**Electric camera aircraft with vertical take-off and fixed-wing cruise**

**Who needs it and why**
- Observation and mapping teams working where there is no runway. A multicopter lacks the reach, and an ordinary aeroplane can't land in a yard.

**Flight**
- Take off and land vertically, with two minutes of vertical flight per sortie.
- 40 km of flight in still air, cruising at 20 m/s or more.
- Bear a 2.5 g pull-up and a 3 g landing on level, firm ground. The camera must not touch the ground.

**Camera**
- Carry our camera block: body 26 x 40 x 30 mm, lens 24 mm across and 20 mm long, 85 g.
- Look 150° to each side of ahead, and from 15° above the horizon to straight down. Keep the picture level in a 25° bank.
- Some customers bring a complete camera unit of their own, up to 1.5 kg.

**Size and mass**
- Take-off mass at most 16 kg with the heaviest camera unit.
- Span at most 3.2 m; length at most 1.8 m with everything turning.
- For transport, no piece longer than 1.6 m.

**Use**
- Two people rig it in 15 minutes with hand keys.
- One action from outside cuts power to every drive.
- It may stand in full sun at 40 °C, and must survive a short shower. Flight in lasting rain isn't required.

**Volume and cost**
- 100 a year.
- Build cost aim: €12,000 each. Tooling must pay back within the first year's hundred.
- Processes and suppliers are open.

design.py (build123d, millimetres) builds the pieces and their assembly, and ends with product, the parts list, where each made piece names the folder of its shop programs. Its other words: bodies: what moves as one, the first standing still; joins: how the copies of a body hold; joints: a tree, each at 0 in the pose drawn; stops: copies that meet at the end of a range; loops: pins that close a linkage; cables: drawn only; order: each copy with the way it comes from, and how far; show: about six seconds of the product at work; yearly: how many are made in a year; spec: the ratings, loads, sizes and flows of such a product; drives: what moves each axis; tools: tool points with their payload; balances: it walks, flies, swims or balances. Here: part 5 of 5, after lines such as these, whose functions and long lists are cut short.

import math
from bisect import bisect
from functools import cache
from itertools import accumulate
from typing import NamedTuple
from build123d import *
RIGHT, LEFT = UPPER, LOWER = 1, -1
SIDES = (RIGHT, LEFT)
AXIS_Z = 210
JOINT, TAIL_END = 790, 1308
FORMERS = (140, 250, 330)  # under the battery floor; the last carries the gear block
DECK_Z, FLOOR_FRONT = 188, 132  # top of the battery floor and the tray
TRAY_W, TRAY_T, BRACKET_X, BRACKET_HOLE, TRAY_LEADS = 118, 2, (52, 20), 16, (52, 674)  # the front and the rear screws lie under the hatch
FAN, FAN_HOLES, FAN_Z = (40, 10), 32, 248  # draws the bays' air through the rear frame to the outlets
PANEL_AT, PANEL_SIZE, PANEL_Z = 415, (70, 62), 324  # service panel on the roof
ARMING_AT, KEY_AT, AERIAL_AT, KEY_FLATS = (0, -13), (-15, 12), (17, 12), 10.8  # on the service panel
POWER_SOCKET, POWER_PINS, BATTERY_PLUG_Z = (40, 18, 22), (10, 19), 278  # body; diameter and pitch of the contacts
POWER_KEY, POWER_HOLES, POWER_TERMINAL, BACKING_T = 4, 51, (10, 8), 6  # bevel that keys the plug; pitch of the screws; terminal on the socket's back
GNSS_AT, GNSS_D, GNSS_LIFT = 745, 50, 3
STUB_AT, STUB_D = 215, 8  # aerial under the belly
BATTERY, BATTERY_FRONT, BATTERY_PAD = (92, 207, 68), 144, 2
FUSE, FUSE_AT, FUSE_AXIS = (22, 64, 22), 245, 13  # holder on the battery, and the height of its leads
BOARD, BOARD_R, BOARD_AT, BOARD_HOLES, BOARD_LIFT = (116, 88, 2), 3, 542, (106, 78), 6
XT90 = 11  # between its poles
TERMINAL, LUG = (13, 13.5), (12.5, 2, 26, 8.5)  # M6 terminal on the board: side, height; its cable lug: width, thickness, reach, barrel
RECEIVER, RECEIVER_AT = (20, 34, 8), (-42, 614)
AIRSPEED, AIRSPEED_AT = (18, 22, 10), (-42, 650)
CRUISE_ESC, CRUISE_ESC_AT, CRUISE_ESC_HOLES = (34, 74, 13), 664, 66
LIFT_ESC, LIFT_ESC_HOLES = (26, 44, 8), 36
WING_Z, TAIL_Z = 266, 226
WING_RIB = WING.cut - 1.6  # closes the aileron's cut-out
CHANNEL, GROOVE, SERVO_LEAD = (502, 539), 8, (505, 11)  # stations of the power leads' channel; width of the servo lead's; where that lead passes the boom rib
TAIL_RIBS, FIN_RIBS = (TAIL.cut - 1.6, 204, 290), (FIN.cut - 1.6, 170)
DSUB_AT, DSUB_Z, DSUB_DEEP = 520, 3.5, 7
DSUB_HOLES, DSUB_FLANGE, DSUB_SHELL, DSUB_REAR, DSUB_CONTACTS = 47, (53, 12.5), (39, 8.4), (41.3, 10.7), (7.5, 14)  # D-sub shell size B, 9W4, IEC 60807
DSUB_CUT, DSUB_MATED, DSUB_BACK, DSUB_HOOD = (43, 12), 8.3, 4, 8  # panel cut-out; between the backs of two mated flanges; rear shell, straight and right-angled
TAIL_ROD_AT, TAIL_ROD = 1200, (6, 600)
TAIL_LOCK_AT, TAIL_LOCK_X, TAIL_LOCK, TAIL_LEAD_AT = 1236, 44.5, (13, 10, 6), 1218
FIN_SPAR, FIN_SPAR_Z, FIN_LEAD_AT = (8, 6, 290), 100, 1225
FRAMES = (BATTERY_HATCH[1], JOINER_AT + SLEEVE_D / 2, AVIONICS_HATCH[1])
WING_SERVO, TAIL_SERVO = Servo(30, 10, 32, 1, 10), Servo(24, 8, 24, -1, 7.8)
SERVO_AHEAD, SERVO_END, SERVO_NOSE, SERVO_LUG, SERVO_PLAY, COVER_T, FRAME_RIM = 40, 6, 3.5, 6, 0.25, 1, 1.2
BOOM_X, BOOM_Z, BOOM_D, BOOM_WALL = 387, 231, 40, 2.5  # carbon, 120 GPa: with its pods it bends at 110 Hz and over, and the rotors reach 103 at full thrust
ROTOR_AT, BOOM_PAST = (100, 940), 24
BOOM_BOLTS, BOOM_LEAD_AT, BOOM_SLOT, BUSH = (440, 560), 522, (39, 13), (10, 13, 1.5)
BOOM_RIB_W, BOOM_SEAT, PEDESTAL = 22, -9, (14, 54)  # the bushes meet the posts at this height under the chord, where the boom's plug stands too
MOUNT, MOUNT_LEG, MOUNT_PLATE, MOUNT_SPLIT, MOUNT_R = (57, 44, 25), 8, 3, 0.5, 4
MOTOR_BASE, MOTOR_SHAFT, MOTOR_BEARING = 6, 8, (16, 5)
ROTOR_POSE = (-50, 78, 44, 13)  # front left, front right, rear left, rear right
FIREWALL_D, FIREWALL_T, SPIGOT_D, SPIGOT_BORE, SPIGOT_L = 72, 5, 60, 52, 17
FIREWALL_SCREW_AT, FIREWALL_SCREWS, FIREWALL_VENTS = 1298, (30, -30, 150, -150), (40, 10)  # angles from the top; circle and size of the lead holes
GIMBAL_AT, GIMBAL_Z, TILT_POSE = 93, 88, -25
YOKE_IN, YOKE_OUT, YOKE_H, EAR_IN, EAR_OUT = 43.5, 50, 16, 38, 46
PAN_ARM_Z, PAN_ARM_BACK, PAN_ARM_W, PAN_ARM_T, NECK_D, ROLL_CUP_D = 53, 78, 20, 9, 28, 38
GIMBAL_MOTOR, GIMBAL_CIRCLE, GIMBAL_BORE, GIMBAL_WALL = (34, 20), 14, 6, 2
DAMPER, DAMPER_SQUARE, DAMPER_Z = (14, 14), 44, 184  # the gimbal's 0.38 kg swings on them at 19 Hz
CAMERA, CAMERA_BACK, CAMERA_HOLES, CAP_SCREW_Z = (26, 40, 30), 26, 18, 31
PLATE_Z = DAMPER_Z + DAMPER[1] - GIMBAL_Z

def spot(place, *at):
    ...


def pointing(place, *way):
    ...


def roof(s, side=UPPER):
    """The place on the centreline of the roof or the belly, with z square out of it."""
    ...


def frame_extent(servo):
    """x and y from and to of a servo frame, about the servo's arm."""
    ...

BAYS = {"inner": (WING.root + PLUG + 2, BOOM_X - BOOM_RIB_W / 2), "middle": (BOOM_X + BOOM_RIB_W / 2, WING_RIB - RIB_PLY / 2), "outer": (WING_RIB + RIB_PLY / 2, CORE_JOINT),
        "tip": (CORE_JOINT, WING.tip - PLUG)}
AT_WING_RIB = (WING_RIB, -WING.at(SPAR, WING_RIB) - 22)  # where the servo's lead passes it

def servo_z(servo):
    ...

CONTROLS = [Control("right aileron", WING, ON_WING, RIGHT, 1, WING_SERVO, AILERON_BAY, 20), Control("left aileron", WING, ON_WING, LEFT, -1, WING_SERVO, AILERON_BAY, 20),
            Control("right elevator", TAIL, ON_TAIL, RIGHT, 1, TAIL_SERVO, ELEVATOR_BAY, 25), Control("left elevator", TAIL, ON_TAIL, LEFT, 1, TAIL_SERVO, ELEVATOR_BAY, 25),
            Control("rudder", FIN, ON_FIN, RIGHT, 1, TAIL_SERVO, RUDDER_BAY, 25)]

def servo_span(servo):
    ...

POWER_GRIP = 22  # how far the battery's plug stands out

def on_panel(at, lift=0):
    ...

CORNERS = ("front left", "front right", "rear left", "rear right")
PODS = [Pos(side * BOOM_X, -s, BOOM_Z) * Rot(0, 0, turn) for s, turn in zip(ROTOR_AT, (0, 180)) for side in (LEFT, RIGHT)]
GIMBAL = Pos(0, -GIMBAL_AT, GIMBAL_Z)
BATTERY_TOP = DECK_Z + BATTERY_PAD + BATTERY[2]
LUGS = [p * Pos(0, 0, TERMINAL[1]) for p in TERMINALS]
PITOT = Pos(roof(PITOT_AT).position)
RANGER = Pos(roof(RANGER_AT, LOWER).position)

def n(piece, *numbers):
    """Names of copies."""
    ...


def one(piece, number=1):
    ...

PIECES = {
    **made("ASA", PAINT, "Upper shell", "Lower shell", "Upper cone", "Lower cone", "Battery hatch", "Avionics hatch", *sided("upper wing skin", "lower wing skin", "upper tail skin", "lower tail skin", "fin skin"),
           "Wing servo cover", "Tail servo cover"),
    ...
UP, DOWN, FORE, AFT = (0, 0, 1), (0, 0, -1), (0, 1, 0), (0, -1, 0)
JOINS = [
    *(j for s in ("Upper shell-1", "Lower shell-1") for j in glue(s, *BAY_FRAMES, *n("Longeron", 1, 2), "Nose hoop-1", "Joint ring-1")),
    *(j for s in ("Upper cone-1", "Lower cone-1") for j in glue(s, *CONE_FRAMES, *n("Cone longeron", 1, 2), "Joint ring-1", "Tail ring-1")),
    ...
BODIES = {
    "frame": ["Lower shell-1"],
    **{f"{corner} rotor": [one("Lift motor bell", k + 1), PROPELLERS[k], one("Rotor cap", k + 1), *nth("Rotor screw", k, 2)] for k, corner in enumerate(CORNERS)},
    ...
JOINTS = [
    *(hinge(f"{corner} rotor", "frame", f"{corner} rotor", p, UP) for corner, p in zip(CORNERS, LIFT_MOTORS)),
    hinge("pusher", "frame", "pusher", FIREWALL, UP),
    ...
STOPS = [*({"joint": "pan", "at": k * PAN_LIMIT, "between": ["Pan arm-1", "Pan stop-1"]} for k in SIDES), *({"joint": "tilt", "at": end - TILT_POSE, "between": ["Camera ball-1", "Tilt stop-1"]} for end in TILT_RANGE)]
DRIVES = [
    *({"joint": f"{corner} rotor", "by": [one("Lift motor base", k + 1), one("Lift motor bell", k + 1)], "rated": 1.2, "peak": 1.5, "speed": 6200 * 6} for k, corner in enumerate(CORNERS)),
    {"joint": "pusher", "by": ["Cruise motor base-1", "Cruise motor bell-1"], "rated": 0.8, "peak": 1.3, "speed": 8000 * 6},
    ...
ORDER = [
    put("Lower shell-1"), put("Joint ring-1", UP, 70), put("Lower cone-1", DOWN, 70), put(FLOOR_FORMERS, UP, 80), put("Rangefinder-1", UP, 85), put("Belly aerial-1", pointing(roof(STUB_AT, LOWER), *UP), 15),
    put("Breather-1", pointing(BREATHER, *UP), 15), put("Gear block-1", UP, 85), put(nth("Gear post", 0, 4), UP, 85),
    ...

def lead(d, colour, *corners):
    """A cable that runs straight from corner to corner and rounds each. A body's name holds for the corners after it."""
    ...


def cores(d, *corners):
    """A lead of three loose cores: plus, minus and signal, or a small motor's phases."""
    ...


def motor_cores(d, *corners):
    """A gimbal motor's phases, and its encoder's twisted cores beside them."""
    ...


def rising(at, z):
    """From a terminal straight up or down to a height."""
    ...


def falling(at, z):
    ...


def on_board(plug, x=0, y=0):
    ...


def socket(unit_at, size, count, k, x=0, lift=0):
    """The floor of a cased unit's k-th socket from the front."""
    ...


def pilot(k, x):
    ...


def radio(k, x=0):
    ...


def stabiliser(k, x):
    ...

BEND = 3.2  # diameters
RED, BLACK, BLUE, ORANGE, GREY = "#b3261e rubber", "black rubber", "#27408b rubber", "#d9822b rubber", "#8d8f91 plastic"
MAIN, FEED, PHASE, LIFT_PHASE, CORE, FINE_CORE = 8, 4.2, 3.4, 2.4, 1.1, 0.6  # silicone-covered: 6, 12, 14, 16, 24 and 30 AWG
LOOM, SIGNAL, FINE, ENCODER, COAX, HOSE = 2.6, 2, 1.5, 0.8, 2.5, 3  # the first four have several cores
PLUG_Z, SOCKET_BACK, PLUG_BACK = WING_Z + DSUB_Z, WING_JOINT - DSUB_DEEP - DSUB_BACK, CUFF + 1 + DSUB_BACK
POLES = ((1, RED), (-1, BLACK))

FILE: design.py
def wing_leads(side):
    """From the board and the autopilot to a wing's socket, and on from its plug to both pods and the aileron's servo."""
    hand, k = ("right", 0) if side > 0 else ("left", 1)
    out = lambda x, s, z: (side * x, -s, z)
    leads = [lead(LOOM, GREY, *rising(pilot(2, side * 4), PLUG_Z - 12), out(58, DSUB_AT + 26, PLUG_Z - 12), out(62, DSUB_AT + 3.6, PLUG_Z - 9), out(72, DSUB_AT + 3.6, PLUG_Z), out(SOCKET_BACK, DSUB_AT + 3.6, PLUG_Z))]
    for end, way, bush in (("front", -1, BOOM_BOLTS[0]), ("rear", 1, BOOM_BOLTS[1])):
        pod = PODS[CORNERS.index(f"{end} {hand}")]

        def to_boom(contact):
            """Along the core's channel, from the wing's plug to the boom's socket."""
            return out(PLUG_BACK, DSUB_AT + way * contact, PLUG_Z), out(BOOM_X - DSUB_REAR[1] / 2, BOOM_LEAD_AT + way * contact, PLUG_Z)

        def to_pod(contact, past, at_end, high=BOOM_Z):
            """From the boom's plug down into the tube, beside the bush, and back round the tube's end to the controller."""
            local = lambda y, z: spot(pod, -way * side * at_end, y, z)
            s, turn = BOOM_LEAD_AT + way * contact, BOOM_PAST + BEND * FEED + 1
            return [out(BOOM_X, s, WING_Z + BOOM_SEAT - DSUB_BACK), out(BOOM_X + past, s, high), out(BOOM_X + past, bush + way * 20, high),
                    local(-BOOM_PAST, -2), local(turn, -2), local(turn, -MOUNT[2] - 4), local(LIFT_ESC[1] / 2, -MOUNT[2] - 4)]
        for (pole, colour), contact in zip(POLES, DSUB_CONTACTS[::way]):
            s, plug = DSUB_AT + way * contact, on_board(f"{end} {hand}", 0, -pole * XT90 / 2)
            leads += [lead(FEED, colour, *rising(plug, DECK_Z + 42), (plug[0], -s, PLUG_Z), out(SOCKET_BACK, s, PLUG_Z)), lead(FEED, colour, *to_boom(contact)), lead(FEED, colour, *to_pod(contact, pole * 8, pole * 4))]
        leads += [lead(SIGNAL, GREY, *to_boom(2.4)), lead(SIGNAL, GREY, *to_pod(2.4, 11, 9, BOOM_Z - FEED)),
                  *(lead(LIFT_PHASE, BLUE, *(spot(pod, x, y, z) for x, z in ((LIFT_ESC[0] / 2, -MOUNT[2] - 4), (32.3, -MOUNT[2] - 4), (32.3, MOUNT[2] + 3), (23, MOUNT[2] + 3)))) for y in (-6.5, -9.1, -11.7))]
    s, z = SERVO_LEAD[0], WING_Z + SERVO_LEAD[1]
    return leads + cores(CORE, out(PLUG_BACK, DSUB_AT, PLUG_Z + 3), out(BAYS["inner"][0] + 10, DSUB_AT, z - 1), out(BOOM_X - 60, s + 1, z), out(BOOM_X - 20, s, z), out(BOOM_X + 15, s, z),
                         out(WING_RIB - 20, -AT_WING_RIB[1] - 1, PLUG_Z - 1), out(WING_RIB, -AT_WING_RIB[1], PLUG_Z - 1), *to_servo(CONTROLS[k]))


def to_servo(c):
    """The last two points of a servo's lead, through the notch in its frame."""
    y, z = sum(servo_span(c.servo)) / 2, servo_z(c.servo) + 0.3
    return [spot(c.frame, c.hand * x, y, z) for x in (frame_extent(c.servo)[0][0] - 9, -SERVO_NOSE - c.servo.height)]


def tail_leads():
    aft = lambda x, out: [*rising(pilot(7, x), AXIS_Z + 6), (out, -JOINT, AXIS_Z + 4), (out, -TAIL_ROD_AT - 2, AXIS_Z + 4)]
    elevator = lambda side: [*aft(side * 4.5, side * 13), (side * 13, -TAIL_LEAD_AT, TAIL_Z), (side * (TAIL_RIBS[0] + 8), -TAIL_LEAD_AT, TAIL_Z)]
    left = CONTROLS[3]
    (x0, x1), (y0, _) = frame_extent(TAIL_SERVO)
    behind = [(p.X, p.Y, TAIL_Z) for p in (spot(left.frame, x, y0 - 3.5, 0) for x in (x1 + 8, x0 - 9))]  # the left servo's foot looks outboard
    return [*cores(CORE, *elevator(RIGHT), *to_servo(CONTROLS[2])), *cores(CORE, *elevator(LEFT), *behind, *to_servo(left)),
            *cores(CORE, *aft(0, 8), (0, -FIN_LEAD_AT, AXIS_Z + 8), (0, -FIN_LEAD_AT, AXIS_Z + FIN_RIBS[0] + 8), *to_servo(CONTROLS[4]))]


def cruise_leads():
    x, s, z = *TRAY_LEADS, DECK_Z - TRAY_T - CRUISE_ESC[2] / 2
    feeds = [lead(FEED, colour, *rising(on_board("cruise", 0, -pole * XT90 / 2), AXIS_Z + 33 - 3 * pole), (x, -s - 2.4 * pole, AXIS_Z + 33 - 3 * pole), (x + 1, -s - 2.4 * pole, z), (CRUISE_ESC[1] / 2, -s - 2.4 * pole, z))
             for pole, colour in POLES]
    vent = AXIS_Z - FIREWALL_VENTS[0] / 2
    phases = [lead(PHASE, BLUE, (-CRUISE_ESC[1] / 2, -s + k * 3.6, z), (-x, -s + k * 3.6, z), (-x, -s + k * 3.6, AXIS_Z - 6 + k * 3.6), (4 - x, -FRAMES[2] - 10, AXIS_Z - 6 + k * 3.6),
                   (u - 11, -JOINT - 100, AXIS_Z - 9 + v), (u - 11, -TAIL_ROD_AT - 10, AXIS_Z - 9 + v), (u, 30 - TAIL_END, vent + v), (u, -TAIL_END - FIREWALL_T - MOTOR_BASE - 1.5, vent + v))
              for k, u, v in ((-1, 0, -2.2), (0, 1.9, 1), (1, -1.9, 1))]
    return [*feeds, *phases, lead(SIGNAL, GREY, *rising(pilot(5, 4), AXIS_Z + 6), (x - 3.6, -s, AXIS_Z + 6), (x - 3.6, -s, z + 3.5), (CRUISE_ESC[1] / 2, -s, z + 3.5))]


def gimbal_leads():
    """The leads to the roll motor, the tilt motor and the camera twist in the hollow shafts, and lie in the arm's duct and the yoke's groove."""
    g = lambda *at: spot(GIMBAL, *at)
    top, back, seat, groove = PAN_ARM_Z - 3.9, 3.9 - PAN_ARM_BACK, -YOKE_OUT - GIMBAL_MOTOR[1], YOKE_IN + 1.5
    facet = (20 - 3.9) * (1 - math.tan(math.radians(22.5)))

    def to_roll(k):
        x, z = k * (FINE + 0.1), AXIS_Z + 9 - 2 * k
        return [*rising(stabiliser(0, 2 * k - 1), z), (x, -GIMBAL_AT, z), g(x, 0, PLATE_Z), "pan arm", g(x, 0, top), g(x, back + facet, top), g(x, back, top - facet), g(x, back, 0)]

    def to_tilt(k):
        z = k * (FINE + 0.05) / 2
        round_ball = [g(groove * math.sin(a), -groove * math.cos(a), z) for a in map(math.radians, (12, 24, 36, 48, 61))]
        return [*to_roll((k + 1) // 2), g((k + 1) / 2 * FINE, seat + 3, 0), "yoke", g(0, -YOKE_OUT - 6, z), g(0, -groove, z), *round_ball, g(EAR_IN + 1.5, 0, z)]
    pan_z, beside = DAMPER_Z + DAMPER[1] - 4, -GIMBAL_MOTOR[0] / 2 - 7
    return [*motor_cores(CORE, *rising(stabiliser(0, 3.5), AXIS_Z + 3), (beside, -GIMBAL_AT, AXIS_Z + 3), (beside, -GIMBAL_AT, pan_z), (-GIMBAL_MOTOR[0] / 2, -GIMBAL_AT, pan_z)),
            *motor_cores(FINE_CORE, *to_roll(-1), g(-FINE - 0.1, seat + 4, 0)), *motor_cores(FINE_CORE, *to_tilt(-1), g(EAR_IN - 6, 0, -FINE / 2)),
            lead(FINE, GREY, *to_tilt(1), g(EAR_IN - 6, 0, FINE / 2), "camera", g(CAMERA[0] / 2, 0, 0))]


def battery_leads():
    """Plus runs through the fuse, the battery's plug and the arming plug to the board; minus through the battery's plug alone.

    The arming socket's two leads hang in loops, so that they are screwed to it outside the roof. The board's end in lugs, under the hatch.
    """
    x, z, loop, wide = POWER_PINS[1] / 2, BATTERY_TOP + FUSE_AXIS, AXIS_Z + 16, 62
    plug, back, y = -FRAMES[0] + POWER_GRIP, -FRAMES[0] - POWER_SOCKET[2] - POWER_TERMINAL[1], ARMING_AT[1] - PANEL_AT
    arming = lambda side: [(side * u, y, PANEL_Z - POWER_SOCKET[2] - POWER_TERMINAL[1] / 2) for u in (x + POWER_TERMINAL[0] / 2, wide)]
    plus, minus = (spot(p, 0, LUG[2], LUG[3] / 2) for p in LUGS)
    leaving = lambda x: [(x, -BATTERY_FRONT - 12, BATTERY_TOP), (x, -BATTERY_FRONT - 12 - FUSE_AXIS, z)]
    to_plug = lambda x: [(x, plug + 50, z), (x, plug + 20, BATTERY_PLUG_Z), (x, plug, BATTERY_PLUG_Z)]
    from_socket = lambda x, low: [(x, back, BATTERY_PLUG_Z), (x, y, BATTERY_PLUG_Z), (x, y, low)]
    return [lead(MAIN, RED, *leaving(x), (x, FUSE[1] / 2 - FUSE_AT, z)), lead(MAIN, RED, (x, -FUSE[1] / 2 - FUSE_AT, z), *to_plug(x)),
            lead(MAIN, RED, *from_socket(x, loop), (wide, y, loop), *arming(RIGHT)[::-1]), lead(MAIN, RED, *arming(LEFT), (-wide, y, plus.Z), plus + Vector(0, 20, 0), plus),
            lead(MAIN, BLACK, *leaving(-x), *to_plug(-x)), lead(MAIN, BLACK, *from_socket(-x, minus.Z), minus + Vector(0, 20, 0), minus)]

def cabin_leads():
    """What joins the units in the fuselage."""
    arch_over = lambda a, b, z, *by: [*rising(a, z), *[(x, -s, z) for x, s in by], *falling(b, z)]
    hop = lambda d, colour, *way: lead(d, colour, *arch_over(*way))
    stub, under = roof(STUB_AT, LOWER), DECK_Z - 28
    to_turret = lambda x: [(x, BOARD_AT + 40), (x, BATTERY_FRONT), (x - 12, GIMBAL_AT + 8)]  # with slack to lower the turret and unplug it
    return [hop(LOOM, GREY, on_board("autopilot"), pilot(0, -4), AXIS_Z + 8), hop(LOOM, RED, on_board("servos"), pilot(0, 4), AXIS_Z + 8),
            hop(SIGNAL, RED, on_board("radio"), radio(0, -4), AXIS_Z + 2), hop(SIGNAL, RED, on_board("gimbal"), stabiliser(1, -3), AXIS_Z + 4, *to_turret(60)),
            hop(SIGNAL, GREY, pilot(1, 4), stabiliser(1, 0), AXIS_Z + 9, *to_turret(63)), hop(COAX, BLACK, radio(0, 4), stabiliser(1, 3), AXIS_Z + 1, *to_turret(66)),
            *(lead(CORE, colour, *rising(on_board("fan", pole * 1.25), AXIS_Z + 16 + 2 * pole), *[(FAN[0] / 2 + x, 5 + 2 * pole - FRAMES[2], z + 2 * pole) for x, z in ((8, AXIS_Z + 16), (8, FAN_Z), (0, FAN_Z))])
              for pole, colour in POLES),
            hop(SIGNAL, GREY, pilot(3, 4), radio(1), AXIS_Z + 6), *cores(CORE, *arch_over(pilot(3, -4), socket(RECEIVER_AT, RECEIVER, 2, 1), AXIS_Z + 6)),
            hop(SIGNAL, GREY, pilot(4, -4), socket(AIRSPEED_AT, AIRSPEED, 2, 1), AXIS_Z + 6), hop(SIGNAL, GREY, tuple(spot(on_panel(KEY_AT), 0, 0, -20)), pilot(1, -4), AXIS_Z + 36, (-20, FRAMES[1]), (-18, BOARD_AT)),
            lead(SIGNAL, GREY, *rising(tuple(spot(RANGER, 0, 0, 30)), DECK_Z + 10), (6, -FRAMES[1] - 8, DECK_Z + 10), (6, -BOARD_AT + 36, AXIS_Z + 18), *falling(pilot(1, 0), AXIS_Z + 18)),
            hop(COAX, BLACK, tuple(spot(on_panel(AERIAL_AT), 0, 0, -10)), radio(2), AXIS_Z + 41, (22, FRAMES[1]), (18, BOARD_AT)),
            lead(SIGNAL, GREY, spot(roof(GNSS_AT), 0, 0, GNSS_LIFT), spot(roof(GNSS_AT), 0, 0, -45), (0, 10 - GNSS_AT, AXIS_Z + 10), *falling(pilot(6, 0), AXIS_Z + 10)),
            lead(COAX, BLACK, spot(stub, 0, 0, -8), spot(stub, 0, 0, -33), (-8, -FORMERS[1] - 15, under + 10), (-16, -FORMERS[2] - 12, under + 10), (-20, -FRAMES[0] + 10, under), (-30, -FRAMES[1] - 15, under), (-72, -RECEIVER_AT[1] + 10, under + 10),
                 (-72, -RECEIVER_AT[1] + 10, AXIS_Z), *falling(socket(RECEIVER_AT, RECEIVER, 2, 0), AXIS_Z)),
            *(hop(HOSE, "clear", tuple(spot(PITOT, 0, k * HOSE / 2, -10)), socket(AIRSPEED_AT, AIRSPEED, 2, 0, k * HOSE * 0.6), AXIS_Z + 17 - 2 * k, (-57, FORMERS[0] - 15), (-72, FRAMES[0]), (-72, FRAMES[1] + 10), (-66, BOARD_AT + 40)) for k in SIDES)]  # total and static pressure


# Rails, all from the 6S battery (22.2 V, 375 A) by 6 AWG through the 200 A fuse, the battery's plug, the arming plug, which cuts every drive, and the power board's shunts:
#   22.2 V: 90 A in the hover, 147 in the transition, and 271 for seconds with all five drives at their peak (53 A a lift drive, 57 the pusher), which the 200 A fuse bears for minutes.
#     Five XT90 plugs (45 A, and 90 briefly), each behind a 70 A fuse that opens long before the main one; 12 AWG pairs to the controllers, which cross the wing's and the boom's joints on 70 A contacts
#   5 V, 5 A, U2: autopilot, and from it the receiver, satellite receiver, airspeed sensor and rangefinder; the same loom brings it the battery's volts and amperes
#   7.4 V, 5 A, U3: the autopilot's servo rail, and from it the five servos
#   12 V, 5 A, U4: radio, fan and gimbal controller, and from that the gimbal's motors and the camera
#     Each of these rails has plugs of its own pin count, so that no lead fits another rail: four pins at 5 V, six at 7.4 V, and two, with one pin-out, at 12 V
# Lift and cruise motors: three phases from their controllers, which sense the rotor by its windings and brake it; each has a signal lead from the autopilot
# Servos: one three-core lead each, which shares the wing's loom as far as the plug. Key switch: the autopilot's safety input, which holds all outputs off
# Gimbal motors: three phases and an encoder lead each from the gimbal controller, which rides on the turret; the turret's supply, control and video plug into it
# Camera: supply, video and inertial sensor in one lead. The lamp on the power board is for service, with the hatch off
# The small plugs on the leads' ends, those in the tailplane's leads, and the ties that hold the leads to the frames aren't drawn
CABLES = [*battery_leads(), *cabin_leads(), *wing_leads(RIGHT), *wing_leads(LEFT), *cruise_leads(), *tail_leads(), *gimbal_leads()]

SPIN = {f"{corner} rotor": way for corner, way in zip(CORNERS, (-1, 1, 1, -1))}
product = {
    "name": "Fixed-wing VTOL camera aircraft",
    "yearly": 100,
    "pieces": PIECES, "bodies": BODIES, "joins": JOINS, "joints": JOINTS, "stops": STOPS, "drives": DRIVES, "order": ORDER, "cables": CABLES,
    "loops": [{"between": [f"{c.name} rod", c.name], "at": list(c.links[1].position), "axis": list(pointing(c.horn, 1, 0, 0))} for c in CONTROLS],  # ball links
    "balances": True,
    "tools": [{"on": "Turret seat-1", "at": list(roof(GIMBAL_AT, LOWER).position), "payload_kg": 1.5}],  # the allowance for a whole turret, with its own dampers, on this seat
    "show": [
        {"move": {"right aileron": 20, "left aileron": -20, "right elevator": -25, "left elevator": -25, "rudder": 25}, "seconds": 0.7},
        {"move": {"right aileron": -20, "left aileron": 20, "right elevator": 25, "left elevator": 25, "rudder": -25}, "seconds": 0.8},
        {"move": {**{j: way * 1440 for j, way in SPIN.items()}, **{c.name: 0 for c in CONTROLS}, "pan": 90, "tilt": -45}, "seconds": 1.6, "steady": True},
        {"move": {**{j: way * 2700 - pose + 90 for (j, way), pose in zip(SPIN.items(), ROTOR_POSE)}, "pusher": 1080, "pan": -90, "roll": 20}, "seconds": 1.6, "steady": True},
        {"move": {"pusher": 2520, "pan": 0, "roll": 0, "tilt": 20, "right elevator": -10, "left elevator": -10}, "seconds": 1.4, "steady": True},
    ],
    "spec": {"size": [2800, 1550, None], "grams": 13400, "volts": 22.2, "watts": 2000,
             "loads": [*({"on": one("Lift motor base", k), "newtons": 57, "way": list(UP)} for k in range(1, 5)), {"on": "Cruise motor base-1", "newtons": 46, "way": list(FORE)},  # full thrust
                       *({"on": sole, "newtons": 170, "way": list(UP)} for sole in n("Sole", 1, 2)),  # a landing at 3 g
                       *({"on": web, "newtons": 150, "way": list(UP)} for web in n("Spar web", 1, 2))]},  # a wing's lift at 2.5 g
}
